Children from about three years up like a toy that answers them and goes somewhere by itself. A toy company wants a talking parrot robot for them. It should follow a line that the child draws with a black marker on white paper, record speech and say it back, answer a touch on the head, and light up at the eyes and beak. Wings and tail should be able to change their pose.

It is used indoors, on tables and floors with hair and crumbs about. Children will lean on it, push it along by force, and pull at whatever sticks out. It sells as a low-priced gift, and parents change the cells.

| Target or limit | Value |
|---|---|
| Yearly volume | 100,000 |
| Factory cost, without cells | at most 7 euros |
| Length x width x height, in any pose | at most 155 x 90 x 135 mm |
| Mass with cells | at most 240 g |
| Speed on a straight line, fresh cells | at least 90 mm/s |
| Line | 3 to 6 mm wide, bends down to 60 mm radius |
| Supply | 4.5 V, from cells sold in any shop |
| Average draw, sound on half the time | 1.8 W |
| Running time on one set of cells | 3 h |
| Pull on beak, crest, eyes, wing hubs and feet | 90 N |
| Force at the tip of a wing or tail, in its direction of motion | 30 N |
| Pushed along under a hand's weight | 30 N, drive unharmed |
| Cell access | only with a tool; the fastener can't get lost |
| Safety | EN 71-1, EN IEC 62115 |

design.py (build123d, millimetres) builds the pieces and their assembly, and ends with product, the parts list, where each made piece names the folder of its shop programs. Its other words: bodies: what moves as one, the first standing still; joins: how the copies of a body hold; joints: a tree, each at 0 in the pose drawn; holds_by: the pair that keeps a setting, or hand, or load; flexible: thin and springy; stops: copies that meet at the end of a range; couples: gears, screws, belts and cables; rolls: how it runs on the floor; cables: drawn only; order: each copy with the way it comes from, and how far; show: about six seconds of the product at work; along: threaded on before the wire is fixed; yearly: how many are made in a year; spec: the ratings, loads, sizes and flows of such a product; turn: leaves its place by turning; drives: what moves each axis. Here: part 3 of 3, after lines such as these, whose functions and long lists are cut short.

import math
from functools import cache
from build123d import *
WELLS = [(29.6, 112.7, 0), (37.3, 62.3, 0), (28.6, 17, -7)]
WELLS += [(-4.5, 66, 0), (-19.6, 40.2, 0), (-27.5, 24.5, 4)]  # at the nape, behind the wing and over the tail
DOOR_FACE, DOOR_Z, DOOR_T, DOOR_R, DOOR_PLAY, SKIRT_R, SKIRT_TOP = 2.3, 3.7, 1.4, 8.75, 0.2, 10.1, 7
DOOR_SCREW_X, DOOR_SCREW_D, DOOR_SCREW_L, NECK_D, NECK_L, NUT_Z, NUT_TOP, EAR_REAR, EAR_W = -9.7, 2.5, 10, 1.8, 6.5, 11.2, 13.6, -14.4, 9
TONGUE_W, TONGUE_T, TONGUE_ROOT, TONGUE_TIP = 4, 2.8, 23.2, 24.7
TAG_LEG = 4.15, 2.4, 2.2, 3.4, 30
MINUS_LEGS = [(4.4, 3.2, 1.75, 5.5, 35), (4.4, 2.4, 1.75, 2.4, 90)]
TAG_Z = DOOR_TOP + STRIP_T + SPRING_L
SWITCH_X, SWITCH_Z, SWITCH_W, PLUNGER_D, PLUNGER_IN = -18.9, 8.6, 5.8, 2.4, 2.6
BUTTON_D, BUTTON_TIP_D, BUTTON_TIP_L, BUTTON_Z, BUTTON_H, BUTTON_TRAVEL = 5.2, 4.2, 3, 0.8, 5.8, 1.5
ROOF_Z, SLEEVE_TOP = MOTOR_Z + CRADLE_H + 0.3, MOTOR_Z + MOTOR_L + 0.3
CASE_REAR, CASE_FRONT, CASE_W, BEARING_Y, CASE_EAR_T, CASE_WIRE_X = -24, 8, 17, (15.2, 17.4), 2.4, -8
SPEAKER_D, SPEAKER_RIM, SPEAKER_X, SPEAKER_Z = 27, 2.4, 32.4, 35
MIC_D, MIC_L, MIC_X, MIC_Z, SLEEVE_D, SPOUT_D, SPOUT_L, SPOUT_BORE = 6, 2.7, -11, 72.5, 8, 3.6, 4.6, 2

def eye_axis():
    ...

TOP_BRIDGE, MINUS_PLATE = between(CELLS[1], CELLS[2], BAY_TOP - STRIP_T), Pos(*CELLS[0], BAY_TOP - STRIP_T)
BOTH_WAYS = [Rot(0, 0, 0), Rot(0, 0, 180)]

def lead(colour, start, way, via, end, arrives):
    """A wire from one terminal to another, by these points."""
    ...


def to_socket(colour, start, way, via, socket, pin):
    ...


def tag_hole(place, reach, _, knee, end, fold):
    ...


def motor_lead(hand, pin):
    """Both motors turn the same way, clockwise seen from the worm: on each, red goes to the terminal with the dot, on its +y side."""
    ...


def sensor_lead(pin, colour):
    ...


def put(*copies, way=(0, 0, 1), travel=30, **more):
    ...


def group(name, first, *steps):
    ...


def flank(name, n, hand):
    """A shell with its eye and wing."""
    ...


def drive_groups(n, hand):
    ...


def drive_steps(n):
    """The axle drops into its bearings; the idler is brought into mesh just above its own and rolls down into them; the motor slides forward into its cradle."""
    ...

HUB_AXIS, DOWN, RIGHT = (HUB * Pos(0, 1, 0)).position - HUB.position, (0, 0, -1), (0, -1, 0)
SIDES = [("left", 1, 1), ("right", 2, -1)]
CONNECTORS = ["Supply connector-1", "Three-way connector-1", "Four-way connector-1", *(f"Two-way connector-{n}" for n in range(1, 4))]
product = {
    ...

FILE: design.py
    # Cells' rail: three AA cells, 4.5 V, 0.45 A running and 1 A as both motors start. Plus runs from the door's strip through a coil spring to the solder tag, and through the switch,
    # which stops everything, to the main board's 2 A plug, its guard against reversed cells and its fuse; minus comes from the tag on the bay's roof.
    # Quiet rail: 3 V, 55 mA at most, from the board's regulator, for controller, sound memory, microphone and line sensors.
    # Motors, 0.12 A each and 0.5 A stalled: a MOSFET, a flyback diode and a resettable fuse of 0.16 A each, by the red and blue pairs. The controller reads their current at a shunt.
    # Speaker, 0.15 A: the amplifier's bridge, by the white pair; the controller plays stored calls, and what it has recorded at a higher pitch.
    # Line sensors, 2.1 mm above the paper: lamps pulsed at 20 mA each, so that room light is taken off, and two analogue inputs, by four wires.
    # Microphone: a preamplifier of 43 dB into an analogue input. Touch foil: the controller's touch input, by the green wire. Lamps, 8 mA each: on the board, one output for the eyes and one for the beak.
    # The controller takes its program and sounds through the board's test pads; they are no part of this design.
    "cables": [
        lead("red", tag_hole(Pos(DOOR_SCREW_X, 0, TAG_Z) * BOTH_WAYS[1], *TAG_LEG), (0.6, -0.4, 1), [(-14.8, -1.2, 15.7)], (SWITCH_X + 2.2, -1.6, SWITCH_Z + SWITCH_W + 1), (-1, 0, -0.4)),
        to_socket("red", (SWITCH_X + 2.2, 1.6, SWITCH_Z + SWITCH_W + 0.7), (1, -0.2, 0), [(-11.6, 0.3, 16), (CASE_WIRE_X, 0, ROOF_Z + 1), (-7.8, 0, 28), (-7.5, -3.5, 40), (-3, -8.5, 50), (2.8, -9.8, 59), (7, -9.8, 63.4), (13.5, -9.4, 64.6)], "cells", 1),
        to_socket("black", tag_hole(MINUS_PLATE, *MINUS_LEGS[0]), (-0.7, -0.5, 0.5), [(19, 2.5, 65.8), (17.6, -3.6, 64.4)], "cells", 2),
        *[motor_lead(hand, pin) for hand in (1, -1) for pin in (1, 2)],
        *[to_socket("white", (SPEAKER_X - SPEAKER_RIM, y, SPEAKER_Z + 9), (-1, 0, 0.8), [(27.6, y, 49), (28.5, y, 57), (33 + pin, -0.5 - pin, 68), (31.5 + 1.2 * pin, -6, 75)], "speaker", pin) for pin, y in ((1, 2), (2, -2))],
        *[sensor_lead(pin, colour) for pin, colour in enumerate(("orange", "blue", "red", "yellow"), 1)],
        *[to_socket(colour, (MIC_X + MIC_L, y, MIC_Z), (1, 0, 0), [(-4 + y, y - 1.5, 73), (-1.2 + y * 0.7, -5.5, 75.5)], "head", pin) for pin, colour, y in ((1, "red", -1), (2, "black", 1))],
        to_socket("green", (14, 3, 114.3), (0, -0.3, -1), [(10, -3, 106), (5, -8, 94)], "head", 3),
    ],
    # Leads are soldered to their tags as the parts go in, and all are plugged before the right side closes; after its first fitting the door screw stays in the door
    "order": [
        *[step for _, n, hand in SIDES for step in drive_groups(n, hand)],
        group("minus", "Minus contact-1", put("Cell spring-1", way=DOWN)), group("top bridge", "Roof bridge-1", put("Cell spring-3", way=DOWN)),
        group("tag", "Solder tag-1", put("Cell spring-4", way=DOWN)), group("sensors", "Sensor board-1", put("Line sensor-1", "Line sensor-2", way=DOWN)),
        group("door bridge", "Bridge contact-1", put("Cell spring-2")), group("door", "Cell door-1", put("@door bridge"), put("Plus contact-1")),
        {"group": "switch", "steps": [{"put": ["Switch body-1", "Switch plunger-1"]}, put("Button-1", way=DOWN)]},
        group("works", "Chassis-1", put("@minus", way=DOWN, travel=70), put("@top bridge", way=DOWN, travel=70), put("@tag", way=DOWN), put("@sensors", travel=65),
              put("Door nut-1", travel=60), put("@switch", travel=65), *[step for _, n, _ in SIDES for step in drive_steps(n)],
              put("Gear cover-1", travel=65), put(*(f"Case screw-{n}" for n in range(1, 5)), travel=60)),
        group("board", "Main board-1", put("Eye lamp-1", way=(0, 1, 0)),
              put("Eye lamp-2", "Beak lamp-1", *CONNECTORS, way=RIGHT)),
        group("microphone", "Microphone sleeve-1", put("Microphone-1", way=(1, 0, 0))),
        group("tail", "Tail-1", put("Tail friction ring-1", way=(0, 1, 0)), put("Tail friction ring-2", way=RIGHT)),
        flank("Left", 1, 1), flank("Right", 2, -1),
        {"put": ["@left side"]}, {"put": ["Touch foil-1"], "path": [[0, 0, -2], [0, -30, 0]]}, put("@board", way=RIGHT), put("Board screw-1", "Board screw-2", way=RIGHT),
        put("@works", way=RIGHT, travel=60), put("Speaker-1", way=RIGHT, travel=45), put("@microphone", way=RIGHT), put("Crest-1", way=RIGHT), put("@tail", way=RIGHT, travel=45),
        put("Beak-1", way=RIGHT, travel=50), put("@right side", way=RIGHT, travel=50), put(*(f"Shell screw-{n}" for n in range(1, len(WELLS) + 1)), way=RIGHT, travel=45),
        put("Feet-1", way=DOWN), put("Feet screw-1", "Feet screw-2", way=DOWN),
        put("Cell-1", "Cell-2", "Cell-3", way=DOWN, travel=65),
        {"put": ["@door"], "turn": {"at": [TONGUE_ROOT, 0, DOOR_Z], "axis": [0, 1, 0], "angle": -25}, "path": [[-1.6, 0, -0.7], [0, 0, -20]]}, put("Door screw-1", way=DOWN),
    ],
    "show": [
        {"move": {"button": BUTTON_TRAVEL}, "seconds": 0.4}, {"light": True, "seconds": 0.4}, {"move": {"roll": 160}, "seconds": 1.6, "steady": True},
        {"move": {"left wing": 28, "right wing": 28, "tail": -18}, "seconds": 1}, {"move": {"roll": 320}, "seconds": 1.6, "steady": True},
        {"move": {"left wing": 0, "right wing": 0, "tail": 0}, "seconds": 1},
    ],
    "spec": {"grams": 195, "size": [133, None, 120], "volts": 4.5, "watts": 1.8, "run_hours": 3, "use": "toy",
             "loads": [{"on": copy, "newtons": 90, "way": list(way)} for copy, way in (("Beak-1", (1, 0, 0)), ("Crest-1", (-1, 0, 0)), ("Eye dome-1", eye_axis()), ("Wing cap-1", HUB_AXIS), ("Feet-1", DOWN))]
             + [{"joint": joint, "newtons": 30} for joint in ("left wing", "tail")]},
}
